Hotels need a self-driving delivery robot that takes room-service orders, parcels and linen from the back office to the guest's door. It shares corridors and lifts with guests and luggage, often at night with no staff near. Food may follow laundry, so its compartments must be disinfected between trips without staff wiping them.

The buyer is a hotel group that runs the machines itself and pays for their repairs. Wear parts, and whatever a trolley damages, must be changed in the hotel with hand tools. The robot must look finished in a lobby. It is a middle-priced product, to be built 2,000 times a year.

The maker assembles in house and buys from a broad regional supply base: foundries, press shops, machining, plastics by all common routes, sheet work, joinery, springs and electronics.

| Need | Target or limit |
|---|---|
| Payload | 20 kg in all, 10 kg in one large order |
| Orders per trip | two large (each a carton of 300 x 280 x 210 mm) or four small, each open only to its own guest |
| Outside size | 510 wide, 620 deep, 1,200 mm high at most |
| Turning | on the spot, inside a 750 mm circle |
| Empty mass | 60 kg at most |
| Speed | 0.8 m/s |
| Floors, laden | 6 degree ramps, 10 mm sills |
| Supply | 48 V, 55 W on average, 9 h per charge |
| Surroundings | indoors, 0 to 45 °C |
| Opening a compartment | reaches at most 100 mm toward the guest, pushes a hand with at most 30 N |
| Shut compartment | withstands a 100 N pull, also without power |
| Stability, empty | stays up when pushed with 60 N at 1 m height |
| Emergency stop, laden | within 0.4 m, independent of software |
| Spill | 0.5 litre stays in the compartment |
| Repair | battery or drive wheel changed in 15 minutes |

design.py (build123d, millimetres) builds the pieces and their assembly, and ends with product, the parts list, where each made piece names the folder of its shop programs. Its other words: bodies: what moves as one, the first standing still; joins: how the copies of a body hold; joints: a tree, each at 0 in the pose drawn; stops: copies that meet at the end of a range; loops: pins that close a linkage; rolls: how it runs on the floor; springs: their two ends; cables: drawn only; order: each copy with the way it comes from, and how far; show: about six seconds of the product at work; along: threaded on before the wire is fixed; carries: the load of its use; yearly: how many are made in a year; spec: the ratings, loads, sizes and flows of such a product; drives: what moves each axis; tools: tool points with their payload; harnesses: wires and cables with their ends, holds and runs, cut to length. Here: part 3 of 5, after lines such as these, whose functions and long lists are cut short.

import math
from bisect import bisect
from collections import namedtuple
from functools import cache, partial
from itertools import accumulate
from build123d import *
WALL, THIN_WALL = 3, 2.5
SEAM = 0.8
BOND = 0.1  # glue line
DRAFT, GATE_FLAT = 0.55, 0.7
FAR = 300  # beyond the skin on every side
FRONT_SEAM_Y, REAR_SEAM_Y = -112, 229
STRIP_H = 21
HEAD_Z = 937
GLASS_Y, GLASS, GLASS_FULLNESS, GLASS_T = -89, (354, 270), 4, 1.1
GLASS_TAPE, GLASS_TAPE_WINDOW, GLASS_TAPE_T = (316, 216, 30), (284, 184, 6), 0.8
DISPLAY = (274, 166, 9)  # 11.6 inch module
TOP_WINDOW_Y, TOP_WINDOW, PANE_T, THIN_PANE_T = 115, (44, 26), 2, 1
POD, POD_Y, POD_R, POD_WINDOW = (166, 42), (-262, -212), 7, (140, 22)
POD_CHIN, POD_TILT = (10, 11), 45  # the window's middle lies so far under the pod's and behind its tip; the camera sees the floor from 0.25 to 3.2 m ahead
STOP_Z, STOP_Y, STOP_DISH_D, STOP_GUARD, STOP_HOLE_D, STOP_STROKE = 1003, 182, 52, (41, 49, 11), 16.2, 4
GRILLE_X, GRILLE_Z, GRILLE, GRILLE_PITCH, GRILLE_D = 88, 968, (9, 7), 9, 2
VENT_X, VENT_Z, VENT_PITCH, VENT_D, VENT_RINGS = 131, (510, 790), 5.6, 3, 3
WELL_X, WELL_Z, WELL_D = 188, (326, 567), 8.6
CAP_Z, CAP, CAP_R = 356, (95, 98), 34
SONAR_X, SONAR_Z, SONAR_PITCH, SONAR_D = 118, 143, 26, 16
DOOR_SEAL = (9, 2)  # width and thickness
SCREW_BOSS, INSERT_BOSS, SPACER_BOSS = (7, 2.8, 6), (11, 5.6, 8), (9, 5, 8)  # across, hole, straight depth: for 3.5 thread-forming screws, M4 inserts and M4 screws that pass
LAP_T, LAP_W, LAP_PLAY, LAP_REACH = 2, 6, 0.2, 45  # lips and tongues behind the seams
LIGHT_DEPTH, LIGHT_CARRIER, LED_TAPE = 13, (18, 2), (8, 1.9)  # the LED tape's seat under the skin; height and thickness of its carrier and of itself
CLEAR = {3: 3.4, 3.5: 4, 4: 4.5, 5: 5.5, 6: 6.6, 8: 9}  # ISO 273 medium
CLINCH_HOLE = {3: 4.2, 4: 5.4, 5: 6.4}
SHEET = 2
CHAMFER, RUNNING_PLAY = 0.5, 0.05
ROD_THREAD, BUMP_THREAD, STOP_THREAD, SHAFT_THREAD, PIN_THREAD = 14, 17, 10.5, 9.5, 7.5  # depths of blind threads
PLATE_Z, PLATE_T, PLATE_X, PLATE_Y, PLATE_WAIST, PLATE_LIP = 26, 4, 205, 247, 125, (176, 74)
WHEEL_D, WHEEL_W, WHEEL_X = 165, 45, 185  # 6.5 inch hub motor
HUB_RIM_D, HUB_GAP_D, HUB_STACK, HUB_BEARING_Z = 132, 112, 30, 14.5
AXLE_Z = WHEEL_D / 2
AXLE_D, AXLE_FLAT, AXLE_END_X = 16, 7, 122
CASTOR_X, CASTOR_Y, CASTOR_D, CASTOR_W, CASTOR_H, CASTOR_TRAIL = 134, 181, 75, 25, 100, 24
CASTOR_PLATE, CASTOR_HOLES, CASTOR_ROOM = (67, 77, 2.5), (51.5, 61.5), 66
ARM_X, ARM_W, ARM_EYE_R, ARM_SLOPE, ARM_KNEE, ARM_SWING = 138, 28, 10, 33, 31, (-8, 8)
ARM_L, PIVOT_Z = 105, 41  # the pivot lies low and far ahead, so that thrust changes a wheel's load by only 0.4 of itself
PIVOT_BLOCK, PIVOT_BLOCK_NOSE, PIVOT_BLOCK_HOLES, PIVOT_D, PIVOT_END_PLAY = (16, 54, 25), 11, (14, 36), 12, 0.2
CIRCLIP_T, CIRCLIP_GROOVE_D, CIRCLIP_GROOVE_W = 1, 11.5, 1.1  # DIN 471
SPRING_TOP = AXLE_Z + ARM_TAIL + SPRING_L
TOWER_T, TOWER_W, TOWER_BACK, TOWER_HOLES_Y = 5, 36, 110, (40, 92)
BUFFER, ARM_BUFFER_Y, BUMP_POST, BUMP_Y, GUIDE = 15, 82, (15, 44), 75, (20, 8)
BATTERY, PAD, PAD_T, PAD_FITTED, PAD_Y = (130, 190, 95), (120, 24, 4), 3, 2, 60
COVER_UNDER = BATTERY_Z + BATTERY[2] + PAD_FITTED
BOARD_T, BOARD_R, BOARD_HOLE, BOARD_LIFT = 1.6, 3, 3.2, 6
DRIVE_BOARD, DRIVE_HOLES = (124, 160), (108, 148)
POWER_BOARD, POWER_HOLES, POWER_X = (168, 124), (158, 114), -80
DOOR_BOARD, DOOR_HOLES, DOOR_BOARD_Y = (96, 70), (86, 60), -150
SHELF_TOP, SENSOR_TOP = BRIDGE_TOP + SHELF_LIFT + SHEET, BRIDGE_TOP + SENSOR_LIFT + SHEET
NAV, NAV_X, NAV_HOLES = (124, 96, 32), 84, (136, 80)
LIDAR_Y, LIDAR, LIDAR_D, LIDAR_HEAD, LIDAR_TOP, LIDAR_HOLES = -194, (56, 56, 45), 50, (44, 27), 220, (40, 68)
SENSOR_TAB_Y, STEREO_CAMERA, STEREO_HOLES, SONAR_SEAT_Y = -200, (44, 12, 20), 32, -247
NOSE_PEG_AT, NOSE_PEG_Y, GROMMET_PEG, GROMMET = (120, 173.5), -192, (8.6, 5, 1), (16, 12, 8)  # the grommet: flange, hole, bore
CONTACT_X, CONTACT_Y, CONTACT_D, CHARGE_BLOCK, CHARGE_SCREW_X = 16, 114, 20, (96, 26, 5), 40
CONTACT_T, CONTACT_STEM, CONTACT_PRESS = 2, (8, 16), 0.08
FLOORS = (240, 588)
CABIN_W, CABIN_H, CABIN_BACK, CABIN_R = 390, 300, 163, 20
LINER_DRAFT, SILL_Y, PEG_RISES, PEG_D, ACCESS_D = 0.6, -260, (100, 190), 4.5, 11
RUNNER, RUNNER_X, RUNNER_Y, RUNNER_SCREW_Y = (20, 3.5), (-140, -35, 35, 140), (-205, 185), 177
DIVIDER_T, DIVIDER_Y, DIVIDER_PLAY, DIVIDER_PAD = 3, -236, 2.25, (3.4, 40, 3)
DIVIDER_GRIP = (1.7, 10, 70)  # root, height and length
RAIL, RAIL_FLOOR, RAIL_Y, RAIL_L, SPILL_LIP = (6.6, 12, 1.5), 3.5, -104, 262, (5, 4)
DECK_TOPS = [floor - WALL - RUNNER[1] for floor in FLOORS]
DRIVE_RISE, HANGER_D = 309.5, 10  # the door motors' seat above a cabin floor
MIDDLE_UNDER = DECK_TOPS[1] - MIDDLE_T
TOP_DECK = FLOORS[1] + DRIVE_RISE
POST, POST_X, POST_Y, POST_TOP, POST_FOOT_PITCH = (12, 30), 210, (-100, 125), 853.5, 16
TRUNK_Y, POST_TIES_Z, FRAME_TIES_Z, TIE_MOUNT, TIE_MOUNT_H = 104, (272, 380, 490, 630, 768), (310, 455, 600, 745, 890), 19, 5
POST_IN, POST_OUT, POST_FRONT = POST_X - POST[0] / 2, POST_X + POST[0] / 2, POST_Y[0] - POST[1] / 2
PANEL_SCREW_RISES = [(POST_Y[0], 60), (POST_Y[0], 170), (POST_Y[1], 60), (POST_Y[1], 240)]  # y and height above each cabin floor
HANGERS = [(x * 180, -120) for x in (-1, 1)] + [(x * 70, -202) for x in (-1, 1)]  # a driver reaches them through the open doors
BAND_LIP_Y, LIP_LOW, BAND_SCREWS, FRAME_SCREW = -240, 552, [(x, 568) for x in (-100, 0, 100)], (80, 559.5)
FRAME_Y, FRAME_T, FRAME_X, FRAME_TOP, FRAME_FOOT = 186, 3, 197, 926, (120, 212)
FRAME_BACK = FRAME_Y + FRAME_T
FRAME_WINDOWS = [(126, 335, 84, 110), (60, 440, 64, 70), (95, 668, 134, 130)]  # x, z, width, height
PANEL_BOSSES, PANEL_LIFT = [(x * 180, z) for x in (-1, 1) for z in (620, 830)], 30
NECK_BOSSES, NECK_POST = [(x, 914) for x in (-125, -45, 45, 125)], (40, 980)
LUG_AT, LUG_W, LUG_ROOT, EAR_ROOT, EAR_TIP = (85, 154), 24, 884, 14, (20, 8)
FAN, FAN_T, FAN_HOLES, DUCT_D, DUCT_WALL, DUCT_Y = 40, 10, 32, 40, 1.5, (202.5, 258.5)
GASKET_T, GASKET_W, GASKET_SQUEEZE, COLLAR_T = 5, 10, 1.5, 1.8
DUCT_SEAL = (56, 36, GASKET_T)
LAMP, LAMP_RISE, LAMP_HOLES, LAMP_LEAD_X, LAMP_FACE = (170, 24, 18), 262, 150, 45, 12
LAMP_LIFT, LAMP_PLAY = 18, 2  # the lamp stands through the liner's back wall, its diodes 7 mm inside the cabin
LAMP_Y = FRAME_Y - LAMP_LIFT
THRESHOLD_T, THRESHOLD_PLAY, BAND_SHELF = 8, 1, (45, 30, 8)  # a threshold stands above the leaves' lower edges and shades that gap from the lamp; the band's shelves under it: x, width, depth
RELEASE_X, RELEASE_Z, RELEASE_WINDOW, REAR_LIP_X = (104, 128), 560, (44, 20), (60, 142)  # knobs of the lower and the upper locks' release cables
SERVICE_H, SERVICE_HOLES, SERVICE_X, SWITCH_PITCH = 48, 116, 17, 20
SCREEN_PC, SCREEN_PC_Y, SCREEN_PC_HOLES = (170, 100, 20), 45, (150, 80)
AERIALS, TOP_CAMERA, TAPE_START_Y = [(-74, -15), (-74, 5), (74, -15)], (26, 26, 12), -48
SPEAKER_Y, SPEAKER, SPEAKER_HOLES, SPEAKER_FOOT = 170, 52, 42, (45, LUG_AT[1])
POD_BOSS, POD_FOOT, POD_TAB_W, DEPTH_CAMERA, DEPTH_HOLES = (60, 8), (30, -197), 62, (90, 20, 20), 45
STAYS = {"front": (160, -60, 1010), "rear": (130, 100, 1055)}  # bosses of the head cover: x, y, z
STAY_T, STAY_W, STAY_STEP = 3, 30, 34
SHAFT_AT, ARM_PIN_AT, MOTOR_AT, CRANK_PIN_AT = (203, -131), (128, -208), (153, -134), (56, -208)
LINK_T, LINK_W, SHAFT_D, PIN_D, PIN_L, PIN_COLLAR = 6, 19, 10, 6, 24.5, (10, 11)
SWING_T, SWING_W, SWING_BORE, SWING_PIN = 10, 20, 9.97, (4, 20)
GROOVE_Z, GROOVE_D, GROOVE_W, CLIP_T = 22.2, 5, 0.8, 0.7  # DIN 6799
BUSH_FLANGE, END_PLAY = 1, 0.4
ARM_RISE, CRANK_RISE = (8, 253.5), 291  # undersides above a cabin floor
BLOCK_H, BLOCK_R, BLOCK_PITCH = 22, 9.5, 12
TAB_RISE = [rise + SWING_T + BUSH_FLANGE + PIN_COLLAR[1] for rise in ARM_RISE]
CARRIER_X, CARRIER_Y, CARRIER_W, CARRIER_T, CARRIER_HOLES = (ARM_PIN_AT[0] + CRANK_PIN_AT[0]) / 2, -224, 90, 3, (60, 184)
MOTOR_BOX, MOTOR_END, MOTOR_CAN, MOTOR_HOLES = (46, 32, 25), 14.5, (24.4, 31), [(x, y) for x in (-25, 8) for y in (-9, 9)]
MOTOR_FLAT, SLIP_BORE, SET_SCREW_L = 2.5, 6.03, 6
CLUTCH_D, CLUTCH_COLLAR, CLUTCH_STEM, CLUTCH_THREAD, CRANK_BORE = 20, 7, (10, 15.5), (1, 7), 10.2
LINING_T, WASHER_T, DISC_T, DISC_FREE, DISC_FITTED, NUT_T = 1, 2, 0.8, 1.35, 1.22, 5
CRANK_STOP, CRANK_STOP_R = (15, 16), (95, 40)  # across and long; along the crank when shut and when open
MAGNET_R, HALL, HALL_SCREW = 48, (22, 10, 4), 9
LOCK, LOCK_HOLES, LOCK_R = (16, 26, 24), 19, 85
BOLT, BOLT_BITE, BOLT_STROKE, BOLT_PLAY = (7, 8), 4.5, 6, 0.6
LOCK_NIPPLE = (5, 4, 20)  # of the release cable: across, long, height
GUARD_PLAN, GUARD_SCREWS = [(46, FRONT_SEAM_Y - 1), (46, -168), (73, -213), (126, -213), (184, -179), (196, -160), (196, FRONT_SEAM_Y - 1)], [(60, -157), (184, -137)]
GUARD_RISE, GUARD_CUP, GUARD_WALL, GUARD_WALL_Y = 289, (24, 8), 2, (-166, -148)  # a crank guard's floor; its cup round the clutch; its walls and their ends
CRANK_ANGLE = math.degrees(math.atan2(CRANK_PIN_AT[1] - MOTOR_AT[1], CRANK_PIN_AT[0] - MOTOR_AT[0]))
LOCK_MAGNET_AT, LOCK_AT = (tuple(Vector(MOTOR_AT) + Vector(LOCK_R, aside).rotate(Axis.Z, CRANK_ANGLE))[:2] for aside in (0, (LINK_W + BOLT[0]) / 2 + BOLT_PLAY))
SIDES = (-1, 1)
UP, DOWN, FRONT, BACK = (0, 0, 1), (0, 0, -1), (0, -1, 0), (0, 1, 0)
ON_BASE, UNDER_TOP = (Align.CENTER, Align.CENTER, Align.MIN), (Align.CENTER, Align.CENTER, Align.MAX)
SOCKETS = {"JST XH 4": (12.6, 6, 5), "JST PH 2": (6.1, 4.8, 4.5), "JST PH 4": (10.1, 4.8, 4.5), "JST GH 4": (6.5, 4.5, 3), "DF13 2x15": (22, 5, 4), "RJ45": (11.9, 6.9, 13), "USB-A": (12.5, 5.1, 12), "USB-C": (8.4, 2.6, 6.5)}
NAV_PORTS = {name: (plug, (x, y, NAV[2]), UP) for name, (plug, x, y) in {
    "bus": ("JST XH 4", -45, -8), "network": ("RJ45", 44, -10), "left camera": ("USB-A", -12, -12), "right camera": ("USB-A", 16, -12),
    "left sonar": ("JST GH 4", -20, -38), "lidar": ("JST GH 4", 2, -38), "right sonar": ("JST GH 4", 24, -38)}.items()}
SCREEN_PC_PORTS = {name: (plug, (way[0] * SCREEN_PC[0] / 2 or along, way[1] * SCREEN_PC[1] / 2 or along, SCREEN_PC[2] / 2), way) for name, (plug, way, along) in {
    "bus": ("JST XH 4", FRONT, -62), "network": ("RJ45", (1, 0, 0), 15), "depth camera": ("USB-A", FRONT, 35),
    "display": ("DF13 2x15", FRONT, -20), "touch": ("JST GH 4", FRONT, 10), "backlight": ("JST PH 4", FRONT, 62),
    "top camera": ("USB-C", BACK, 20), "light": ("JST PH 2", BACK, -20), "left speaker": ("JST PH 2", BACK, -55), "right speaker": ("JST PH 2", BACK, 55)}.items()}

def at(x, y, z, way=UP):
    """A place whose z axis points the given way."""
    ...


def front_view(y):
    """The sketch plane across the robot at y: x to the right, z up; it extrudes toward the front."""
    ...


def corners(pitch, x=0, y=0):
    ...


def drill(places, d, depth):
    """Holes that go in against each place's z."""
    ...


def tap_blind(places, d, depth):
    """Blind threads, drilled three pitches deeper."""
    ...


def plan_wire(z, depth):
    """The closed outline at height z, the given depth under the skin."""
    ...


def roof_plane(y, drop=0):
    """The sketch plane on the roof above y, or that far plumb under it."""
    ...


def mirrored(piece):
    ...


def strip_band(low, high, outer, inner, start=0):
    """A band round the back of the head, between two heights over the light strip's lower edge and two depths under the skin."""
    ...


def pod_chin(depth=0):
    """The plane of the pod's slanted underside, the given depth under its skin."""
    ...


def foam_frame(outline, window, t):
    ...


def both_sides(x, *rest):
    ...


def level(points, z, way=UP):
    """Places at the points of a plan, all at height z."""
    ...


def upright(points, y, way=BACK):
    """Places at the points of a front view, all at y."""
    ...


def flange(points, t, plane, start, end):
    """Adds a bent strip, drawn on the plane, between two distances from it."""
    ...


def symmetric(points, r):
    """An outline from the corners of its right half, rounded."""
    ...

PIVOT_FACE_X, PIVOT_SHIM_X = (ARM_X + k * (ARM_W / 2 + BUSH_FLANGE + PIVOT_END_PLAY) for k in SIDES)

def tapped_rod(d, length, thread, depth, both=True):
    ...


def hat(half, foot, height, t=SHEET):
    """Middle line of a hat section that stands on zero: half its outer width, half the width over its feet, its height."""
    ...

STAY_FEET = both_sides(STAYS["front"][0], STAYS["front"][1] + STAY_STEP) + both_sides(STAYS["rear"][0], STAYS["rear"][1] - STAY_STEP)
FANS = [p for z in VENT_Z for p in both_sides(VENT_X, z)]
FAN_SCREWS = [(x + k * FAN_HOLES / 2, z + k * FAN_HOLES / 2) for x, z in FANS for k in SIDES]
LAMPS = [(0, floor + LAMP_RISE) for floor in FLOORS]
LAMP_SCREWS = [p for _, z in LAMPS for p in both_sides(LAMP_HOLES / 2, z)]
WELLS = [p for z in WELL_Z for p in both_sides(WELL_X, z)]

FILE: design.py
SERVICE_FEET = both_sides(SERVICE_HOLES / 2, CAP_Z)


def make_rear_frame():
    foot, web, low = DECK_TOPS[0] + FRAME_T / 2, FRAME_Y + FRAME_T / 2, DECK_TOPS[0] + 10
    lug, (inner, outer) = TOP_DECK - FRAME_T / 2, (LUG_AT[0] + k * (LUG_W / 2 + FRAME_T + 1) for k in SIDES)
    ear = [(NECK_POST[0] - k * EAR_TIP[0] / 2, NECK_POST[1] + EAR_TIP[1]) for k in SIDES]
    with BuildPart() as frame:
        with BuildSketch(front_view(FRAME_BACK)):
            add(symmetric([(FRAME_X, low), (FRAME_X, PANEL_BOSSES[-1][1] + 12), (NECK_BOSSES[-1][0] + 14, FRAME_TOP),
                           (outer, FRAME_TOP), (outer, LUG_ROOT), (inner, LUG_ROOT), (inner, FRAME_TOP), *ear, (EAR_ROOT, FRAME_TOP)], 3))
            for x, z, width, height in FRAME_WINDOWS:
                with Locations(*both_sides(x, z)):
                    RectangleRounded(width, height, 12, mode=Mode.SUBTRACT)
            with Locations(*both_sides(sum(RELEASE_X) / 2, RELEASE_Z)):
                RectangleRounded(*RELEASE_WINDOW, 6, mode=Mode.SUBTRACT)
        extrude(amount=FRAME_T)
        flange([(FRAME_FOOT[1] + 10, foot), (web, foot), (web, low + 10)], FRAME_T, Plane.YZ, -FRAME_FOOT[0] - 30, FRAME_FOOT[0] + 30)
        for x, y in both_sides(*LUG_AT):  # forked lugs, clamped under the speaker bracket's foot
            flange([(y - 8, lug), (web, lug), (web, LUG_ROOT - 10)], FRAME_T, Plane.YZ, x - LUG_W / 2, x + LUG_W / 2)
            with BuildSketch(Plane.XY.offset(TOP_DECK)):
                SlotCenterPoint((x, y - 8), (x, y + 1), CLEAR[4] + 0.5)
                Polygon((x - 5, y - 9), (x + 5, y - 9), (x, y - 2), align=None)
            extrude(amount=-FRAME_T, mode=Mode.SUBTRACT)
        drill(level(both_sides(*FRAME_FOOT), DECK_TOPS[0] + FRAME_T), CLEAR[5], FRAME_T)
        drill(upright(both_sides(*FRAME_SCREW), FRAME_BACK), CLEAR[5], FRAME_T)
        drill(upright(PANEL_BOSSES + NECK_BOSSES, FRAME_BACK), CLEAR[4], FRAME_T)
        drill(upright(FANS, FRAME_BACK), FAN - 5, FRAME_T)
        drill(upright(FAN_SCREWS, FRAME_BACK), 3, FRAME_T)
        drill(upright(WELLS + SERVICE_FEET, FRAME_BACK), CLINCH_HOLE[4], FRAME_T)
        drill(upright(LAMP_SCREWS, FRAME_BACK), CLEAR[3], FRAME_T)
        drill(upright([(LAMP_LEAD_X, z) for _, z in LAMPS], FRAME_BACK), 24, FRAME_T)
        drill(upright([(0, floor + rise) for floor in FLOORS for rise in PEG_RISES], FRAME_BACK), PEG_D + 1, FRAME_T)
    return frame.part


def make_service_bracket():
    with BuildPart() as bracket:
        flange(hat(SERVICE_HOLES / 2 - 13, SERVICE_HOLES / 2 + 8, SERVICE_H), SHEET, Plane.XZ, -22, 22)
        drill(level(both_sides(SERVICE_HOLES / 2, 0), SHEET), CLEAR[5], SHEET)
        drill([(SERVICE_X, 0, SERVICE_H)], 16.2, SHEET)  # GX16 panel hole
        with Locations(*[(-SERVICE_X, k * SWITCH_PITCH / 2, SERVICE_H) for k in SIDES]):
            Box(19.2, 12.9, SHEET, align=UNDER_TOP, mode=Mode.SUBTRACT)  # KCD1 rocker cut-out
    return bracket.part


POD_PLACE = at(0, POD_Y[1], HEAD_Z, FRONT)
DEPTH_PLACE = POD_PLACE * pod_chin(WALL + DEPTH_CAMERA[2]).location
POD_SCREWS = both_sides(POD_BOSS[0], HEAD_Z + POD_BOSS[1])
DEPTH_SCREWS = [DEPTH_PLACE * at(side * DEPTH_HOLES / 2, 0, -SHEET, DOWN) for side in SIDES]


def make_pod_bracket():
    """Two ears carry the pod; the tab between them leans forward with the camera."""
    foot, web = TOP_DECK + SHEET / 2, POD_Y[1] + SHEET / 2
    tip = (DEPTH_PLACE * Pos(0, DEPTH_CAMERA[1] / 2, -SHEET / 2)).position
    knee = tip.Z - (web - tip.Y) / math.tan(math.radians(POD_TILT))
    inner, outer, top, root = POD_TAB_W / 2 + 6, POD_BOSS[0] + 8, POD_SCREWS[0][1] + 8, knee - 3
    with BuildPart() as bracket:
        extrude(front_view(POD_Y[1] + SHEET) * symmetric([(outer, foot + 5), (outer, top), (inner, top), (inner, root)], 2), amount=SHEET, dir=FRONT)
        flange([(POD_FOOT[1] + 8, foot), (web, foot), (web, root - 2)], SHEET, Plane.YZ, -POD_FOOT[0] - 10, POD_FOOT[0] + 10)
        flange([(web, root - 2), (web, knee), (tip.Y, tip.Z)], SHEET, Plane.YZ, -POD_TAB_W / 2, POD_TAB_W / 2)
        drill(level(both_sides(*POD_FOOT), TOP_DECK + SHEET), CLINCH_HOLE[4], SHEET)
        drill(upright(POD_SCREWS, POD_Y[1] + SHEET), CLEAR[4], SHEET)
        drill(DEPTH_SCREWS, CLEAR[3], SHEET)
        with BuildSketch(Plane(DEPTH_PLACE)):  # notch for the camera's lead
            SlotCenterPoint((0, DEPTH_CAMERA[1] / 2), (0, 0), 12)
        extrude(amount=-SHEET, mode=Mode.SUBTRACT)
    return bracket.part


SPEAKER_SCREWS = [p for side in SIDES for p in corners((SPEAKER_HOLES, SPEAKER_HOLES), side * GRILLE_X, GRILLE_Z)]


def make_speaker_bracket():
    foot, web, edge, top = TOP_DECK + SHEET / 2, SPEAKER_Y - SHEET / 2, SPEAKER / 2 + 3, GRILLE_Z + SPEAKER / 2 + 3
    with BuildPart() as bracket:
        low, half = TOP_DECK + 6, LUG_AT[0] + LUG_W / 2 + 8
        outline = symmetric([(half + 6, low), (GRILLE_X + edge, GRILLE_Z - edge), (GRILLE_X + edge, top), (GRILLE_X - edge, top), (GRILLE_X - edge, low + 18)], 4)
        extrude(front_view(SPEAKER_Y) * outline, amount=SHEET)
        flange([(SPEAKER_FOOT[1] - 8, foot), (web, foot), (web, low + 10)], SHEET, Plane.YZ, -half, half)
        drill(level(both_sides(*SPEAKER_FOOT) + both_sides(*LUG_AT), TOP_DECK + SHEET), CLINCH_HOLE[4], SHEET)
        drill(upright(both_sides(GRILLE_X, GRILLE_Z), SPEAKER_Y), SPEAKER - 4, SHEET)
        drill(upright(SPEAKER_SCREWS, SPEAKER_Y), CLINCH_HOLE[3], SHEET)
    return bracket.part


def head_stay(height):
    """A Z bracket: its top hole over the origin, its foot toward +y."""
    with BuildPart() as stay:
        web, low, high = STAY_STEP / 2, STAY_T / 2, height - STAY_T / 2
        flange([(STAY_STEP + 8, low), (web, low), (web, high), (-7, high)], STAY_T, Plane.YZ, -STAY_W / 2, STAY_W / 2)
        drill([(0, STAY_STEP, STAY_T)], CLINCH_HOLE[4], STAY_T)
        drill([(0, 0, height)], CLEAR[4], STAY_T)
    return stay.part


def make_front_head_stay():
    return head_stay(STAYS["front"][2] - TOP_DECK)


def make_rear_head_stay():
    return head_stay(STAYS["rear"][2] - TOP_DECK)


# ---------------------------------------------------------------- cabins


def cabin_shrink(y):
    """How far draft has brought each side wall in at y; the floor is level, so the ceiling comes down twice as far."""
    return (y - FRONT_SEAM_Y) * math.tan(math.radians(LINER_DRAFT))


def cabin(grow, front):
    """The room of a cabin over its floor at z = 0, grown on all sides, from y = front to its back."""
    with BuildPart() as room:
        for y in (front, CABIN_BACK + grow):
            with BuildSketch(front_view(y)):
                with Locations((0, CABIN_H / 2 - cabin_shrink(y))):
                    RectangleRounded(CABIN_W + 2 * (grow - cabin_shrink(y)), CABIN_H + 2 * (grow - cabin_shrink(y)), CABIN_R + grow)
        loft(ruled=True)
        fillet(room.faces().sort_by(Axis.Y)[-1].edges(), 2 + grow)
    return room.part


def sill_outline(inset=0):
    half, front, mouth = CABIN_W / 2 - CABIN_R - 1 - inset, SILL_Y + inset, FRONT_SEAM_Y + inset
    with BuildSketch() as sill:
        with BuildLine():
            FilletPolyline((half, mouth), (half - 6, front + 30), (0, front), (6 - half, front + 30), (-half, mouth), radius=60 - inset)
            Line((-half, mouth), (half, mouth))
        make_face()
    return sill.sketch


GRILLE_RISE = (VENT_Z[0] - FLOORS[0] + VENT_Z[1] - FLOORS[1]) / 2  # one liner serves the fan heights of both levels
LINER_PEGS = [(0, FRAME_BACK + (rise - PEG_RISES[0]) * math.tan(math.radians(LINER_DRAFT)), rise) for rise in PEG_RISES]  # their tips
GASKET_WINDOW = (FAN + 2, FAN + 2 + VENT_Z[0] - FLOORS[0] - VENT_Z[1] + FLOORS[1], 3)
GASKET = (GASKET_WINDOW[0] + 2 * GASKET_W, GASKET_WINDOW[1] + 2 * GASKET_W, GASKET_W)


@cache
def liner_moulding():
    with BuildPart() as liner:
        add(cabin(WALL, FRONT_SEAM_Y))
        add(cabin(0, FRONT_SEAM_Y - 1), mode=Mode.SUBTRACT)
        extrude(sill_outline(), amount=WALL, dir=DOWN)
        with BuildSketch(front_view(CABIN_BACK + WALL)):
            with Locations(*both_sides(VENT_X, GRILLE_RISE)):  # to the fans
                with GridLocations(8, 50, 5, 2):
                    SlotOverall(44, 4, rotation=90)
            with Locations((0, LAMP_RISE)):  # for the lamp
                RectangleRounded(LAMP[0] + 2 * LAMP_PLAY, LAMP[1] + 2 * LAMP_PLAY, 4 + LAMP_PLAY)
        extrude(amount=WALL, mode=Mode.SUBTRACT)
        for side, mode in ((1, Mode.ADD), (-1, Mode.SUBTRACT)):  # collars that press into the fan gaskets
            with BuildSketch(Plane(at(0, CABIN_BACK + WALL, GRILLE_RISE, BACK))):
                with GridLocations(2 * VENT_X, 0, 2, 1):
                    RectangleRounded(*(size + GASKET_W + side * COLLAR_T for size in GASKET_WINDOW[:2]), 7 + side * COLLAR_T / 2)
            extrude(amount=FRAME_Y - GASKET_T + GASKET_SQUEEZE - CABIN_BACK - WALL, taper=side * 2 * LINER_DRAFT, mode=mode)
        for x, y, z in LINER_PEGS:  # the stubs of its two sprues locate it in the rear frame
            with Locations(at(x, CABIN_BACK + WALL, z, BACK)):
                Cone(PEG_D / 2 + 0.5, PEG_D / 2, y - CABIN_BACK - WALL, align=ON_BASE)
    return liner.part


def access_holes():
    """Through these plugged holes a driver reaches, from the open cabin, the screws of the head and the rear frame, then those of the left and of the right side panel."""
    return [*(at(x, y, CABIN_H - 2 * cabin_shrink(y), DOWN) for x, y in STAY_FEET + both_sides(*LUG_AT)),
            *(at(side * (CABIN_W / 2 - cabin_shrink(y)), y, rise, (-side, 0, 0)) for side in SIDES for y, rise in PANEL_SCREW_RISES)]


def make_cabin_liner():
    with BuildPart() as liner:
        add(liner_moulding())
        drill([place * Pos(0, 0, 1) for place in access_holes()], ACCESS_D, 2 * WALL)
    return liner.part


def make_threshold():
    """Fills the corner between a sill and the doors; the same piece, turned over, lies on the left."""
    z, tip = DECK_TOPS[1] + THRESHOLD_T, DOOR_SEAL[0] + THRESHOLD_PLAY
    with BuildPart() as threshold:
        with BuildSketch():
            add(Face(plan_wire(z, WALL + THRESHOLD_PLAY)).moved(Pos(0, 0, -z)))
            add(sill_outline(-THRESHOLD_PLAY), mode=Mode.SUBTRACT)
            Polygon((tip, -FAR), (FAR, -FAR), (FAR, POST_FRONT - SEAM), (tip, POST_FRONT - SEAM), align=None, mode=Mode.INTERSECT)
            with Locations(HANGERS[1]):
                Circle(HANGER_D - 2, mode=Mode.SUBTRACT)
        extrude(amount=THRESHOLD_T / 2, both=True)
    return threshold.part


def make_liner_runner():
    with BuildPart() as runner:
        with Locations((0, sum(RUNNER_Y) / 2, 0)):
            Box(RUNNER[0], RUNNER_Y[1] - RUNNER_Y[0], RUNNER[1], align=ON_BASE)
        drill([(0, RUNNER_SCREW_Y, RUNNER[1])], CLEAR[5], RUNNER[1])
    return runner.part


def rail_section():
    half, high, wall = RAIL[0] / 2, RAIL[1], RAIL[2]
    return [(-half, 0), (half, 0), (half, high), (half - wall, high), (half - wall, RAIL_FLOOR), (wall - half, RAIL_FLOOR), (wall - half, high), (-half, high)]


def make_divider_rail():
    with BuildPart() as rail:
        with BuildSketch(Plane.XZ):
            Polygon(*rail_section(), align=None)
        extrude(amount=-RAIL_L)
    return rail.part


def make_divider():
    back, top = CABIN_BACK - 3, CABIN_H - RAIL_FLOOR - DIVIDER_PLAY
    with BuildPart() as divider:
        with BuildSketch(Plane.YZ) as side:
            Polygon((DIVIDER_Y, RAIL_FLOOR), (back, RAIL_FLOOR), (back, top - 2 * cabin_shrink(back)), (DIVIDER_Y, top - 2 * cabin_shrink(DIVIDER_Y)), align=None)
            fillet(side.vertices(), 8)
            with Locations((LAMP_Y, LAMP_RISE)):
                RectangleRounded(2 * (LAMP[2] + LAMP_PLAY), LAMP[1] + 3 * LAMP_PLAY, 3, mode=Mode.SUBTRACT)
        extrude(amount=DIVIDER_T / 2, both=True)
        for k in SIDES:  # a raised grip on each face; a hole would let fingers through
            with BuildSketch(Plane(at(0, DIVIDER_Y + 22, CABIN_H / 2, (k, 0, 0)))):
                Rectangle(DIVIDER_GRIP[0], DIVIDER_GRIP[2])
            extrude(amount=DIVIDER_T / 2 + DIVIDER_GRIP[1], taper=DRAFT)
    return divider.part


def make_spill_lip():
    """A strip round the sill and into the cabin's lower corners: it makes the floor a tray of 0.6 litres."""
    with BuildPart() as lip:
        with Locations((0, FRONT_SEAM_Y + SPILL_LIP[0] / 2, 0)):
            Box(CABIN_W, *SPILL_LIP, align=ON_BASE)
        add(cabin(0, FRONT_SEAM_Y - 1), mode=Mode.INTERSECT)
        extrude(sill_outline(), amount=SPILL_LIP[1], dir=UP)
        extrude(sill_outline(SPILL_LIP[0]), amount=SPILL_LIP[1], both=True, mode=Mode.SUBTRACT)
    return lip.part


def make_duct_seal():
    return sleeve(*DUCT_SEAL)


def make_fan_duct():
    return sleeve(DUCT_D, DUCT_D - 2 * DUCT_WALL, DUCT_Y[1] - DUCT_Y[0])


def make_fan_gasket():
    return foam_frame(GASKET, GASKET_WINDOW, GASKET_T)


# ---------------------------------------------------------------- door linkages

ARM_REACH, CRANK_REACH = math.dist(SHAFT_AT, ARM_PIN_AT), math.dist(MOTOR_AT, CRANK_PIN_AT)
SHAFT_L = ARM_RISE[1] - ARM_RISE[0] + SWING_T
SHAFT_PINS_Z = (SWING_T / 2, SHAFT_L - SWING_T / 2)
BLOCK_BACK, BLOCK_SCREW_X = POST_FRONT - SHAFT_AT[1], POST_X - SHAFT_AT[0]


def block_section():
    """The extruded section of a bush block, about its bore."""
    with BuildSketch() as section:
        with BuildLine():
            nose = CenterArc((0, 0), BLOCK_R, 180, 168)
            Polyline(nose @ 1, (POST_OUT - SHAFT_AT[0], BLOCK_BACK), (-BLOCK_R, BLOCK_BACK), nose @ 0)
        make_face()
    return section.sketch


def make_bush_block():
    with BuildPart() as block:
        extrude(block_section(), amount=BLOCK_H / 2, both=True)
        drill([(0, 0, BLOCK_H / 2)], SHAFT_D + 2, BLOCK_H)  # 12 H7 for the bush
        tap_blind(upright([(BLOCK_SCREW_X, k * BLOCK_PITCH / 2) for k in SIDES], BLOCK_BACK), 4, 7)
    return block.part


def pinned_shaft(d, low, high, pin, heights):
    """A ground shaft with cross holes along y for spring pins."""
    with BuildPart() as shaft:
        ring(d, 0, low, high)
        chamfer(shaft.edges().filter_by(GeomType.CIRCLE), CHAMFER)
        drill([at(0, d, z, BACK) for z in heights], pin, 2 * d)
    return shaft.part


def make_door_shaft():
    return pinned_shaft(SHAFT_D - RUNNING_PLAY, 0, SHAFT_L, SWING_PIN[0], SHAFT_PINS_Z)


def make_swing_arm():
    with BuildPart() as arm:
        with BuildSketch():
            SlotCenterPoint((ARM_REACH / 2 - 1.5, 0), (ARM_REACH, 0), SWING_W)
        extrude(amount=SWING_T)
        drill([(0, 0, SWING_T)], SWING_BORE, SWING_T)
        drill([at(0, SWING_W / 2, SWING_T / 2, BACK)], SWING_PIN[0], SWING_W)
        drill([(ARM_REACH, 0, SWING_T)], PIN_D + 2, SWING_T)  # 8 H7 for the bush
    return arm.part


def make_door_crank():
    with BuildPart() as crank:
        with BuildSketch():
            SlotCenterPoint((CRANK_REACH / 2, 0), (0, 0), LINK_W)
        extrude(amount=LINK_T)
        drill([(0, 0, LINK_T)], CRANK_BORE, LINK_T)
        drill([(r, 0, LINK_T) for r in (MAGNET_R, LOCK_R)], SLIP_BORE, LINK_T)
        drill([(CRANK_REACH, 0, LINK_T)], PIN_D + 2, LINK_T)  # 8 H7 for the bush
    return crank.part


def make_clutch_hub():
    """Sits on the motor's shaft. A disc spring on its M10 x 1 stem presses the crank against a lining under its collar; the nut is set to slip at 1 N m."""
    with BuildPart() as hub:
        Cylinder(CLUTCH_D / 2, CLUTCH_COLLAR, align=UNDER_TOP)
        Cylinder(CLUTCH_STEM[0] / 2, CLUTCH_STEM[1], align=ON_BASE)
        rims = hub.edges().filter_by(GeomType.CIRCLE).sort_by(Axis.Z)
        chamfer([rims[0], rims[-1]], CHAMFER)
        Hole(SLIP_BORE / 2)
        drill([at(0, CLUTCH_D / 2, -CLUTCH_COLLAR / 2, BACK)], 4, CLUTCH_D / 2)
    return hub.part


def make_crank_stop():
    return tapped_rod(*CRANK_STOP, 4, STOP_THREAD, both=False)


def guard_wells(depth=0):
    """The wells in which a crank guard's screws sit, the given depth under their skin."""
    high = DRIVE_RISE - SHEET - GUARD_WALL - GUARD_RISE + THIN_WALL + depth
    with BuildPart() as wells:
        with Locations(*level(GUARD_SCREWS, GUARD_RISE - THIN_WALL)):
            Cone(WELL_D / 2 + depth + 0.4, WELL_D / 2 + depth, high, align=ON_BASE)
    return wells.part


def guard_cup(depth=0):
    """The cup round a clutch's nut, the given depth under its skin."""
    with BuildPart() as cup:
        with Locations((*MOTOR_AT, GUARD_RISE)):
            Cone(GUARD_CUP[0] / 2 + depth, GUARD_CUP[0] / 2 + depth + 2, GUARD_CUP[1] + depth, align=UNDER_TOP)
        fillet(cup.edges().sort_by(Axis.Z)[0], 1 + depth)
    return cup.part


@cache
def make_right_crank_guard():
    """The cabin's ceiling ahead of the liner: it hides clutch, crank, bolt and stops, and the crank swings out over its front edge."""
    (inner, rear), (outer, _), t = GUARD_PLAN[0], GUARD_PLAN[-1], GUARD_WALL
    with BuildPart() as guard:
        with BuildSketch(Plane.XY.offset(GUARD_RISE)) as floor:
            Polygon(*GUARD_PLAN, align=None)
            fillet(floor.vertices().filter_by_position(Axis.Y, -FAR, GUARD_PLAN[1][1] - 1), 10)
        extrude(amount=-THIN_WALL)
        with BuildSketch(Plane.XY.offset(GUARD_RISE)):
            Polygon((inner, rear), (inner, GUARD_WALL_Y[0]), (inner + t, GUARD_WALL_Y[0]), (inner + t, rear - t), (outer - t, rear - t),
                    (outer - t, GUARD_WALL_Y[1]), (outer, GUARD_WALL_Y[1]), (outer, rear), align=None)
        extrude(amount=DRIVE_RISE - SHEET - GUARD_RISE - LAP_PLAY, taper=DRAFT)
        add([guard_wells(t), guard_cup(THIN_WALL)])
        add([guard_wells(), guard_cup()], mode=Mode.SUBTRACT)
        drill(level(GUARD_SCREWS, DRIVE_RISE - SHEET), CLEAR[4] + 0.5, t)
    return guard.part


def make_left_crank_guard():
    return mirrored(make_right_crank_guard())


def make_door_pin():
    with BuildPart() as pin:
        Cylinder(PIN_COLLAR[0] / 2, PIN_COLLAR[1], align=ON_BASE)
        Cylinder((PIN_D - RUNNING_PLAY) / 2, PIN_L, align=ON_BASE)
        rims = pin.edges().filter_by(GeomType.CIRCLE).sort_by(Axis.Z)
        chamfer([rims[0], rims[-1]], CHAMFER)
        ring(PIN_D, GROOVE_D, GROOVE_Z, GROOVE_Z + GROOVE_W, Mode.SUBTRACT)
        tap_blind([at(0, 0, 0, DOWN)], 4, PIN_THREAD)
    return pin.part


def make_door_carrier():
    """A channel behind the leaf, the same either way up; the origin is the middle of the face toward the leaf."""
    tab, pins = (TAB_RISE[1] - TAB_RISE[0]) / 2, ARM_PIN_AT[1] - CARRIER_Y
    with BuildPart() as carrier:
        flange([(pins + 8, -tab), (CARRIER_T / 2, -tab), (CARRIER_T / 2, tab), (pins + 8, tab)], CARRIER_T, Plane.YZ, -CARRIER_W / 2, CARRIER_W / 2)
        drill(level(both_sides(ARM_PIN_AT[0] - CARRIER_X, pins), tab + CARRIER_T), CLEAR[4], 2 * (tab + CARRIER_T))
        drill(upright(corners(CARRIER_HOLES), CARRIER_T), CLEAR[4], CARRIER_T)
    return carrier.part


# ---------------------------------------------------------------- bought units


def ring(outer, inner, low, high, mode=Mode.ADD):
    """Adds a ring about z, by its diameters and heights."""
    with BuildSketch(Plane.XY.offset(low)) as section:
        Circle(outer / 2)
        if inner:
            Circle(inner / 2, mode=Mode.SUBTRACT)
    extrude(section.sketch, amount=high - low, mode=mode)


def make_hub_motor_stator():
    """The fixed half of a hub motor: its hollow axle points inboard along +z, with the flat toward -y."""
    end = WHEEL_X - AXLE_END_X
    with BuildPart() as stator:
        ring(15, 0, -HUB_BEARING_Z - 4.5, WHEEL_W / 2)
        ring(AXLE_D, 0, WHEEL_W / 2, end)
        ring(84, 0, -3, 3)
        ring(19, 0, 4.5 - HUB_BEARING_Z, HUB_BEARING_Z - 4.5)
        ring(HUB_GAP_D - 1, 80, -HUB_STACK / 2, HUB_STACK / 2)
        with PolarLocations(HUB_GAP_D / 2, 27):
            Box(26, 3, HUB_STACK, mode=Mode.SUBTRACT)
        with Locations((0, -AXLE_FLAT - 2, end)):
            Box(AXLE_D, 4, ARM_W + 2, align=UNDER_TOP, mode=Mode.SUBTRACT)
    return stator.part


def make_hub_motor_rotor():
    side = WHEEL_W / 2 - 1
    with BuildPart() as rotor:
        ring(HUB_RIM_D, 0, -side, side)
        ring(HUB_GAP_D + 6, 38, 3 - side, side - 3, Mode.SUBTRACT)
        ring(38, 0, 4.5 - HUB_BEARING_Z, HUB_BEARING_Z - 4.5, Mode.SUBTRACT)
        ring(32, 0, -HUB_BEARING_Z - 4.5, HUB_BEARING_Z + 4.5, Mode.SUBTRACT)
        ring(22, 0, -HUB_BEARING_Z - 5, side, Mode.SUBTRACT)
        ring(HUB_GAP_D + 6, HUB_GAP_D, -HUB_STACK / 2, HUB_STACK / 2)  # magnets
    return rotor.part


def make_hub_motor_bearing():
    with BuildPart() as bearing:
        ring(32, 15.04, -4.5, 4.5)
    return bearing.part


def make_hub_motor_tyre():
    with BuildPart() as tyre:
        Cylinder(WHEEL_D / 2, WHEEL_W)
        fillet(tyre.edges().filter_by(GeomType.CIRCLE), 10)
        Cylinder(HUB_RIM_D / 2, WHEEL_W, mode=Mode.SUBTRACT)
    return tyre.part


def make_castor_plate():
    with BuildPart() as plate:
        with BuildSketch():
            RectangleRounded(*CASTOR_PLATE[:2], 6)
        extrude(amount=-CASTOR_PLATE[2])
        drill(level(corners(CASTOR_HOLES), 0), 8.6, CASTOR_PLATE[2])
        ring(46, 0, -6.8, -CASTOR_PLATE[2])  # upper race
        ring(10, 0, -14.2, -6.8)  # king pin
        ring(15, 0, -16.5, -14.2)
    return plate.part


def make_castor_fork():
    crown, axle = -11.5, CASTOR_D / 2 - CASTOR_H
    with BuildPart() as fork:
        with BuildSketch(Plane.YZ) as side:
            Polygon((-22, crown), (-22, crown - 8), (CASTOR_TRAIL - 4, axle - 11), (CASTOR_TRAIL + 12, axle - 11), (23, crown), align=None)
            fillet(side.vertices().group_by(Axis.Y)[0], 8)
        extrude(amount=18.5, both=True)
        with Locations((0, 0, crown - 2.5)):
            Box(32, 2 * CASTOR_D, CASTOR_H, align=UNDER_TOP, mode=Mode.SUBTRACT)
        ring(50, 0, crown, -7)  # lower race
        drill([(0, 0, 0)], 10.2, 15)
        with Locations(at(0, CASTOR_TRAIL, axle, (1, 0, 0))):
            Cylinder(4, 37)
    return fork.part


def make_castor_wheel():
    with BuildPart() as wheel:
        Cylinder(CASTOR_D / 2, CASTOR_W)
        fillet(wheel.edges().filter_by(GeomType.CIRCLE), 5)
        drill([at(0, 0, CASTOR_W / 2), at(0, 0, -CASTOR_W / 2, DOWN)], CASTOR_D - 24, 7)
        Cylinder(9, 31.6)
        Hole(4.1)
    return wheel.part


def case(size, r):
    """Adds a box with rounded upright edges, standing on z = 0."""
    with BuildSketch() as outline:
        RectangleRounded(*size[:2], r)
    extrude(outline.sketch, amount=size[2])


def make_battery_pack():
    with BuildPart() as pack:
        case(BATTERY, 6)
    return pack.part


def sockets(ports):
    for plug, point, out in ports.values():
        with Locations(at(*point, out)):
            Box(*SOCKETS[plug], align=UNDER_TOP, mode=Mode.SUBTRACT)

def make_navigation_computer():
    with BuildPart() as computer:
        case(NAV, 4)
        case((NAV_HOLES[0] + 10, NAV[1], SHEET), 4)
        drill(level(corners(NAV_HOLES), SHEET), CLEAR[3], SHEET)
        sockets(NAV_PORTS)
        with Locations((0, 26, NAV[2])):
            with GridLocations(7, 0, 15, 1):  # cooling fins
                Box(4, 44, 10, align=UNDER_TOP, mode=Mode.SUBTRACT)
    return computer.part


def make_screen_computer():
    with BuildPart() as computer:
        case(SCREEN_PC, 4)
        drill(level(corners(SCREEN_PC_HOLES), 0, DOWN), 3, 6)
        with Locations((0, 0, SCREEN_PC[2])):
            with GridLocations(7, 0, 11, 1):  # cooling fins
                Box(4, 44, 6, align=UNDER_TOP, mode=Mode.SUBTRACT)
        drill(level(AERIALS, SCREEN_PC[2]), 6, 6)
        sockets(SCREEN_PC_PORTS)
    return computer.part


def make_aerial():
    with BuildPart() as aerial:
        Cone(5, 4, 50, align=ON_BASE)
        fillet(aerial.edges().sort_by(Axis.Z)[-1], 3)
        Cylinder(3, 5, align=UNDER_TOP)
    return aerial.part


def make_lidar():
    with BuildPart() as lidar:
        case(LIDAR, 10)
        case((LIDAR[0] - 6, LIDAR_HOLES[1] + 10, 4), 4)
        Cylinder(LIDAR_D / 2, LIDAR_TOP - LIDAR_HEAD[1] - SENSOR_TOP, align=ON_BASE)  # collar
        Cylinder(LIDAR_HEAD[0] / 2, LIDAR_TOP - SENSOR_TOP, align=ON_BASE)
        fillet(lidar.edges().sort_by(Axis.Z)[-1], 4)
        drill(level(corners(LIDAR_HOLES), 4), CLEAR[3], 4)
    return lidar.part


def camera(size, holes, lens, eyes):
    """A camera that looks along +z; holes is the pitch of two threads in its back, or 0."""
    with BuildPart() as part:
        case(size, 4)
        drill(level([(x, 0) for x in eyes], size[2]), lens, 1)
        if holes:
            drill(level(both_sides(holes / 2, 0), 0, DOWN), 3, 6)
    return part.part


def make_stereo_camera():
    return camera(STEREO_CAMERA, STEREO_HOLES, 6, (-9, 9))


def make_depth_camera():
    return camera(DEPTH_CAMERA, DEPTH_HOLES, 10, (-25, 0, 25))


def make_top_camera():
    return camera(TOP_CAMERA, 0, 10, (0,))


def make_ultrasonic_sensor():
    with BuildPart() as sensor:
        Box(SONAR_PITCH + 20, 20, 10, align=UNDER_TOP)
        with GridLocations(SONAR_PITCH, 0, 2, 1):
            Cylinder(SONAR_D / 2, 12, align=ON_BASE)
        sockets({"lead": ("JST GH 4", (0, 0, -10), DOWN)})
    return sensor.part


def make_display():
    with BuildPart() as display:
        case(DISPLAY, 3)
    return display.part


def make_led_tape():
    low = (STRIP_H - LED_TAPE[0]) / 2
    return strip_band(low, low + LED_TAPE[0], LIGHT_DEPTH - BOND - LED_TAPE[1], LIGHT_DEPTH - BOND, TAPE_START_Y)


def make_speaker():
    with BuildPart() as speaker:
        case((SPEAKER, SPEAKER, 2), 6)
        Cone(15, SPEAKER / 2 - 2.5, 18, align=UNDER_TOP)
        ring(40, 0, -32, -18)
        with Locations((0, 0, 2)):
            Cone(8, SPEAKER / 2 - 5, 10, align=UNDER_TOP, mode=Mode.SUBTRACT)
        drill(level(corners((SPEAKER_HOLES, SPEAKER_HOLES)), 2), CLEAR[3], 2)
    return speaker.part


def make_fan():
    with BuildPart() as fan:
        case((FAN, FAN, FAN_T), 3)
        ring(FAN - 2.6, 21, 0, FAN_T, Mode.SUBTRACT)
        with PolarLocations(14.5, 3, start_angle=30):
            Box(10, 2.5, 2, align=ON_BASE)
        with Locations((0, 0, 6)):
            with PolarLocations(13.5, 7):
                Box(8, 8, 0.8, rotation=(40, 0, 0))
        drill(level(corners((FAN_HOLES, FAN_HOLES)), FAN_T), 3.5, FAN_T)
    return fan.part


def make_uv_lamp():
    with BuildPart() as lamp:
        case(LAMP, 4)
        face = Plane(Location((0, (LAMP_FACE - LAMP[1]) / 2, LAMP[2] - LAMP_FACE / 2), (45, 0, 0)))
        split(bisect_by=face, keep=Keep.BOTTOM)
        drill([face.location * Pos(side * x, 0) for x in (22, 42, 62) for side in SIDES], 3.5, 1)
        drill(level(both_sides(LAMP_HOLES / 2, 0), 0, DOWN), 3, 7)
        sockets({"supply": ("JST PH 2", (LAMP_LEAD_X, 0, 0), DOWN)})
    return lamp.part


def make_door_motor():
    """A worm gear motor: the seat is z = 0, the shaft points down, the can lies toward -x."""
    back = MOTOR_END - MOTOR_BOX[0]
    with BuildPart() as motor:
        with Locations((MOTOR_END - MOTOR_BOX[0] / 2, 0, 0)):
            Box(*MOTOR_BOX, align=ON_BASE)
        fillet(motor.edges().filter_by(Axis.Z), 3)
        with Locations(at(back, 0, MOTOR_BOX[2] / 2, (-1, 0, 0))):
            Cylinder(MOTOR_CAN[0] / 2, MOTOR_CAN[1], align=ON_BASE)
        Cylinder(5, 0.8, align=UNDER_TOP)
        drill([at(0, 0, -1, DOWN)], 6.1, MOTOR_BOX[2] - 1)
        drill(level(MOTOR_HOLES, 0, DOWN), 3, 5)
    return motor.part


def make_door_motor_shaft():
    with BuildPart() as shaft:
        ring(6, 0, -14, MOTOR_BOX[2] - 2.1)
        with Locations((0, MOTOR_FLAT + 3, -3)):
            Box(6, 6, 11, align=UNDER_TOP, mode=Mode.SUBTRACT)
    return shaft.part


LOCK_THREADS = [(0, k * LOCK_HOLES / 2) for k in SIDES]


def make_door_lock():
    """A solenoid latch: the seat is z = 0, the bolt points down, and the release cable leaves toward -x."""
    with BuildPart() as lock:
        case(LOCK, 2)
        Box(BOLT[0] + 0.2, BOLT[1] + 0.2, LOCK[2] - 4, align=ON_BASE, mode=Mode.SUBTRACT)
        drill(level(LOCK_THREADS, 0, DOWN), 3, 5)
        with Locations(at(-LOCK[0] / 2, 0, LOCK_NIPPLE[2], (-1, 0, 0))):
            Cylinder(LOCK_NIPPLE[0] / 2, LOCK_NIPPLE[1], align=ON_BASE)
    return lock.part


def make_door_lock_bolt():
    """Its flat side, toward -x, bars the shut crank. The solenoid holds it drawn while the crank closes; a crank that is pushed shut without power lifts it by its bevel."""
    half, tip, top, bevel = BOLT[0] / 2, CRANK_RISE + LINK_T - BOLT_BITE - DRIVE_RISE, LOCK[2] - 4 - BOLT_STROKE, BOLT_BITE + 1
    with BuildPart() as bolt:
        with BuildSketch(Plane.XZ):
            Polygon((-half, tip), (0.5 - half, tip), (half, tip + bevel), (half, top), (-half, top), align=None)
        extrude(amount=BOLT[1] / 2, both=True)
    return bolt.part


def make_release_sleeve():
    """The threaded end of a release cable's sheath."""
    with BuildPart() as part:
        ring(6, 0, -12, 0)
        hexagon(8, 0, 4)
        ring(3.1, 0, -2, 4, Mode.SUBTRACT)
        ring(4.2, 0, -4 - BOLT_STROKE, -2, Mode.SUBTRACT)
    return part.part


def make_release_knob():
    with BuildPart() as knob:
        ring(14, 0, 16, 21)
        fillet(knob.edges().filter_by(GeomType.CIRCLE), 1.5)
        ring(6, 0, 4.5, 16)
        ring(3, 0, -2 - BOLT_STROKE, 4.5)
        ring(4, 0, -4 - BOLT_STROKE, -2 - BOLT_STROKE)
    return knob.part


def make_hall_switch():
    """It senses under the origin; its leads leave toward -x."""
    with BuildPart() as switch:
        with Locations((4 - HALL[0] / 2, 0, 0)):
            Box(*HALL, align=ON_BASE)
        drill([(-HALL_SCREW, 0, HALL[2])], CLEAR[3], HALL[2])
    return switch.part


def make_crank_magnet():
    with BuildPart() as magnet:
        Cylinder(3, LINK_T, align=ON_BASE)
    return magnet.part


def make_stop_button_body():
    with BuildPart() as body:
        Cone(STOP_GUARD[0] / 2, STOP_GUARD[1] / 2, STOP_GUARD[2], align=ON_BASE)
        with Locations((0, 0, 1)):
            Cone(STOP_GUARD[0] / 2 - 1, STOP_GUARD[1] / 2 - 1, STOP_GUARD[2] - 1, align=ON_BASE, mode=Mode.SUBTRACT)
        ring(20, 0, 0, 5)
        ring(16, 0, -28, 0)
        drill([(0, 0, 5)], 13.3, 5)
    return body.part


def make_stop_button_head():
    with BuildPart() as head:
        ring(30, 0, 9, 21)
        fillet(head.edges().group_by(Axis.Z)[-1], 6)
        ring(13, 0, 4, 9)
    return head.part


def make_panel_nut():
    with BuildPart() as nut:
        with BuildSketch():
            RegularPolygon(9.5, 6, major_radius=False)
            Circle(8, mode=Mode.SUBTRACT)
        extrude(amount=-4)
    return nut.part


def make_charging_socket():
    with BuildPart() as socket:
        ring(19, 0, 0, 2)
        ring(16, 0, -12, 7)
        drill([(0, 0, 7)], 13, 9)
        with Locations(*both_sides(3.5, 0, -2)):
            Cylinder(1.2, 7, align=ON_BASE)
    return socket.part


def rocker_switch(tabs):
    with BuildPart() as switch:
        Box(19, 12.7, 11, align=UNDER_TOP)
        Box(21, 15, 2, align=ON_BASE)
        with BuildSketch(Plane.XZ):
            Polygon((-8, 2), (8, 2), (8, 5), (-8, 2.6), align=None)
        extrude(amount=5, both=True)
        with BuildSketch(Plane.XZ):  # its spring catches
            Polygon((-10.1, -SHEET - 0.1), (-9.4, -7), (9.4, -7), (10.1, -SHEET - 0.1), align=None)
        extrude(amount=2, both=True)
        with Locations((0, 0, -11)):
            with GridLocations(7, 0, tabs, 1):
                Box(0.8, 4.8, 6, align=UNDER_TOP)
    return switch.part


def make_tie_mount():
    with BuildPart() as mount:
        case((TIE_MOUNT, TIE_MOUNT, 1.5), 2)
        Box(6, 9, TIE_MOUNT_H, align=ON_BASE)
        with Locations((0, 0, 1.5)):
            Box(6, 5, 2, align=ON_BASE, mode=Mode.SUBTRACT)
    return mount.part


def stuck_strip(size):
    with BuildPart() as part:
        Box(*size, align=ON_BASE)
    return part.part


def make_rubber_buffer():
    with BuildPart() as buffer:
        Cylinder(BUFFER / 2, BUFFER, align=ON_BASE)
        Cylinder(2, 8, align=UNDER_TOP)
    return buffer.part


def flanged_bush(bore, length, flange_d):
    with BuildPart() as bush:
        ring(bore + 2, bore, BUSH_FLANGE - length, 0)
        ring(flange_d, bore, 0, BUSH_FLANGE)
        chamfer(bush.edges().group_by(Axis.Z)[-1].sort_by(SortBy.RADIUS)[0], CHAMFER)
    return bush.part


def hexagon(across, low, high, mode=Mode.ADD):
    with BuildSketch(Plane.XY.offset(low)) as section:
        RegularPolygon(across / 2, 6, major_radius=False)
    extrude(section.sketch, amount=high - low, mode=mode)


def hex_standoff(length, d=4):
    with BuildPart() as standoff:
        hexagon({3: 5.5, 4: 7}[d], 0, length)
        drill([(0, 0, length)], d, 8)
        Cylinder(d / 2, 6, align=UNDER_TOP)
    return standoff.part


def hex_nut(d, across, high):
    with BuildPart() as nut:
        ring(across / math.cos(math.radians(30)) + 0.1, d, 0, high)
        chamfer(nut.edges().filter_by(GeomType.CIRCLE).group_by(SortBy.RADIUS)[-1], d / 10)
        hexagon(across, 0, high, Mode.INTERSECT)
    return nut.part


def make_clutch_spring():
    outer, inner = CLUTCH_D / 2, CLUTCH_STEM[0] / 2 + 0.1
    with BuildPart() as disc:  # DIN 2093, drawn free
        with BuildSketch(Plane.XZ):
            Polygon((outer, 0), (outer, DISC_T), (inner, DISC_FREE), (inner, DISC_FREE - DISC_T), align=None)
            fillet(vertices(), 0.12 * DISC_T)
        revolve()
    return disc.part


def make_pin_clip():
    with BuildPart() as clip:  # DIN 6799
        ring(11, GROOVE_D, 0, CLIP_T)
        with BuildSketch():
            Polygon((0, -1.7), (6, -3.5), (6, 3.5), (0, 1.7), align=None)
        extrude(amount=CLIP_T, mode=Mode.SUBTRACT)
    return clip.part


def make_pivot_circlip():
    inner, back, lug, lug_w, gap, hole = CIRCLIP_GROOVE_D / 2, 1.8, 3.3, 3.4, 3.3, 1.7  # DIN 471, as fitted
    across = (gap + lug_w) / 2
    with BuildPart() as clip:
        with BuildSketch():
            with Locations((0, 0.2 * back)):
                Circle(inner + 0.8 * back)
            with Locations(*both_sides(across, -0.6 * inner)):
                Rectangle(lug_w, inner + lug, align=(Align.CENTER, Align.MAX))
            Circle(inner + lug, mode=Mode.INTERSECT)
            Circle(inner, mode=Mode.SUBTRACT)
            Rectangle(gap, inner + 2 * lug, align=(Align.CENTER, Align.MAX), mode=Mode.SUBTRACT)
            with Locations(*both_sides(across, -math.sqrt((inner + lug - hole) ** 2 - across ** 2))):
                Circle(hole / 2, mode=Mode.SUBTRACT)
        extrude(amount=CIRCLIP_T)
    return clip.part


def grommet(panel):
    with BuildPart() as part:
        ring(GROMMET[0], GROMMET[2], 0, 2)
        ring(GROMMET[1], GROMMET[2], -panel, 0)
        ring(GROMMET[1] + 2, GROMMET[2], -panel - 2, -panel)  # the lip that is pushed through
    return part.part


def make_blanking_plug():
    with BuildPart() as plug:
        ring(ACCESS_D + 4, 0, 0.2, 1.5)
        fillet(plug.edges().sort_by(Axis.Z)[-1], 1)
        ring(ACCESS_D, ACCESS_D - 3, -WALL - 0.2, 0.2)
        ring(ACCESS_D + 1.2, ACCESS_D - 3, -WALL - 1.2, -WALL - 0.2)  # the lip that is pushed through
    return plug.part


def spring_pin(d, length):
    with BuildPart() as pin:  # ISO 8752
        ring(d, 0.6 * d, 0, length)
        chamfer(pin.edges().filter_by(GeomType.CIRCLE).group_by(SortBy.RADIUS)[-1], 0.4)
    return pin.part


@cache
def button_screw(d, length):
    head, high, key = {3: (5.7, 1.65, 2), 4: (7.6, 2.2, 2.5), 5: (9.5, 2.75, 3), 6: (10.5, 3.3, 4), 8: (14, 4.4, 5)}[d]  # ISO 7380
    with BuildPart() as screw:
        with BuildSketch(Plane.XZ):
            with BuildLine():
                Polyline((0.62 * key, high), (0, high), (0, -length), (d / 2, -length), (d / 2, 0), (head / 2, 0), (head / 2, 0.15 * high))
                RadiusArc((0.62 * key, high), (head / 2, 0.15 * high), 0.6 * head)
            make_face()
        revolve()
        hexagon(key, 0.4 * high, high, Mode.SUBTRACT)
    return screw.part


@cache
def tapping_screw(length):
    with BuildPart() as screw:
        ring(6.6, 0, 0, 2.6)
        fillet(screw.edges().sort_by(Axis.Z)[-1], 1.2)
        ring(3.5, 0, 2.8 - length, 0)
        with Locations((0, 0, -length)):
            Cone(0.35, 1.75, 2.8, align=ON_BASE)
        with Locations((0, 0, 2.6)):
            Box(3.6, 0.8, 3, mode=Mode.SUBTRACT)
            Box(0.8, 3.6, 3, mode=Mode.SUBTRACT)
    return screw.part


def set_screw(d, length):
    key, depth = {4: (2, 2.3), 6: (3, 3.1)}[d]  # ISO 4026
    with BuildPart() as screw:
        ring(d, 0, -length, 0)
        chamfer(screw.edges().sort_by(Axis.Z)[0], CHAMFER)
        hexagon(key, -depth, 0, Mode.SUBTRACT)
    return screw.part


def sleeve(outer, inner, length):
    with BuildPart() as part:
        ring(outer, inner, 0, length)
    return part.part


def heat_set_insert(d, length):
    with BuildPart() as insert:
        ring(INSERT_BOSS[1], d, -length, 0)
    return insert.part


@cache
def clinch_nut(d):
    body, high = {3: (6.3, 1.5), 4: (7.9, 2), 5: (8.7, 2)}[d]
    with BuildPart() as nut:
        ring(body, d, 0, high)
        ring(CLINCH_HOLE[d], d, -0.9, 0)
    return nut.part


# ---------------------------------------------------------------- where the copies sit

CASTORS = corners((2 * CASTOR_X, 2 * CASTOR_Y))
CASTOR_FEET = [p for castor in CASTORS for p in corners(CASTOR_HOLES, *castor)]
DOORS = [(floor, side) for floor in FLOORS for side in SIDES]
DOOR_NAMES = ["Lower left door", "Lower right door", "Upper left door", "Upper right door"]
DRIVE_TOPS = [floor + DRIVE_RISE for floor in FLOORS]
LOCKS = [Location((side * LOCK_AT[0], LOCK_AT[1], floor + DRIVE_RISE), 90 + side * CRANK_ANGLE) for floor, side in DOORS]
HUBS = [Plane((side * WHEEL_X, 0, AXLE_Z), (0, -side, 0), (-side, 0, 0)).location for side in SIDES]
PIVOT_BLOCKS = both_sides(PIVOT_FACE_X - PIVOT_BLOCK[0] / 2, -ARM_L)
STOP_PLACE = at(0, STOP_Y, STOP_Z, BACK)
SOCKET_PLACE = at(SERVICE_X, FRAME_BACK + SERVICE_H, CAP_Z, BACK)
SWITCH_PLACES = [at(-SERVICE_X, FRAME_BACK + SERVICE_H, CAP_Z + k * SWITCH_PITCH / 2, BACK) for k in SIDES]
GLASS_SEAT = roof_plane(GLASS_Y, 2).location
DISPLAY_PLACE = GLASS_SEAT * Pos(0, 0, GLASS_TAPE_T - DISPLAY[2])
UPPER_RAILS = [Location((0, RAIL_Y, floor + CABIN_H - 2 * cabin_shrink(RAIL_Y)), (-2 * LINER_DRAFT, 180, 0)) for floor in FLOORS]
TOP_CAMERA_PLACE = roof_plane(TOP_WINDOW_Y, 4.5).location * Pos(0, 0, -TOP_CAMERA[2])
BOARD_SEATS = [  # the holes of each board, and the top of the sheet that it stands on
    (corners(DRIVE_HOLES), COVER_UNDER + SHEET),
    (corners(POWER_HOLES, POWER_X, CASTOR_Y), SHELF_TOP),
    (corners(NAV_HOLES, NAV_X, CASTOR_Y), SHELF_TOP),
    *[(corners(DOOR_HOLES, 0, DOOR_BOARD_Y), top) for top in DRIVE_TOPS],
]
NAV_AT, SCREEN_PC_AT = (NAV_X, CASTOR_Y, SHELF_TOP + BOARD_LIFT), (0, SCREEN_PC_Y, TOP_DECK)
CONTACT_TOP = PLATE_Z - CHARGE_BLOCK[2] + CONTACT_STEM[1]
CROSSWISE = Rot(0, 0, 90)
TIE_MOUNTS = {  # what each is stuck on, and where; its bundle runs along the y of that place
    **{f"frame {n}": ("Rear frame-1", at(0, FRAME_BACK, z, BACK)) for n, z in enumerate(FRAME_TIES_Z, 1)},
    "roof left": ("Top deck-1", at(-135, 5, TOP_DECK)),
    "roof middle": ("Top deck-1", at(-68, -66, TOP_DECK) * CROSSWISE),
    "roof front": ("Top deck-1", at(35, -92, TOP_DECK)),
    "ceiling side": ("Middle deck-1", at(-130, 45, MIDDLE_UNDER, DOWN) * CROSSWISE),
    "ceiling front": ("Middle deck-1", at(0, -35, MIDDLE_UNDER, DOWN)),
    "bracket left": ("Sensor bracket-1", at(-25, -143, SENSOR_TOP) * CROSSWISE),
    "bracket right": ("Sensor bracket-1", at(100, -143, SENSOR_TOP)),
    "tower": ("Spring tower-2", at(ARM_X, TOWER_HOLES_Y[1], SPRING_TOP + TOWER_T)),
}


def on_pivot(x, way):
    """A place on the suspension's pivot shaft that faces left (-1) or right."""
    return Plane((x, -ARM_L, PIVOT_Z), (0, -way, 0), (way, 0, 0)).location


def on_door(door, point, rise, angle=0):
    """A place in a door's linkage; the left-hand linkages are the mirror image, from the same pieces."""
    floor, side = door
    return Location((side * point[0], point[1], floor + rise), (0, 0, angle if side > 0 else 180 - angle))


def handed(door, point, rise, angle=0):
    """The same for a piece that is turned over on the left."""
    return on_door(door, point, rise, angle) * Rot(0 if door[1] > 0 else 180, 0, 0)


def door_pins(door):
    """The seats of a carrier's pins: two point down into the swing arms, one up into the crank."""
    return [*(on_door(door, ARM_PIN_AT, rise) * Rot(180, 0, 0) for rise in TAB_RISE), on_door(door, CRANK_PIN_AT, TAB_RISE[1] + CARRIER_T)]


def clutch(door):
    """The face of a clutch hub's collar, turned as the motor's shaft."""
    return on_door(door, MOTOR_AT, CRANK_RISE + LINK_T + LINING_T, CRANK_ANGLE + 90 - 90 * door[1])
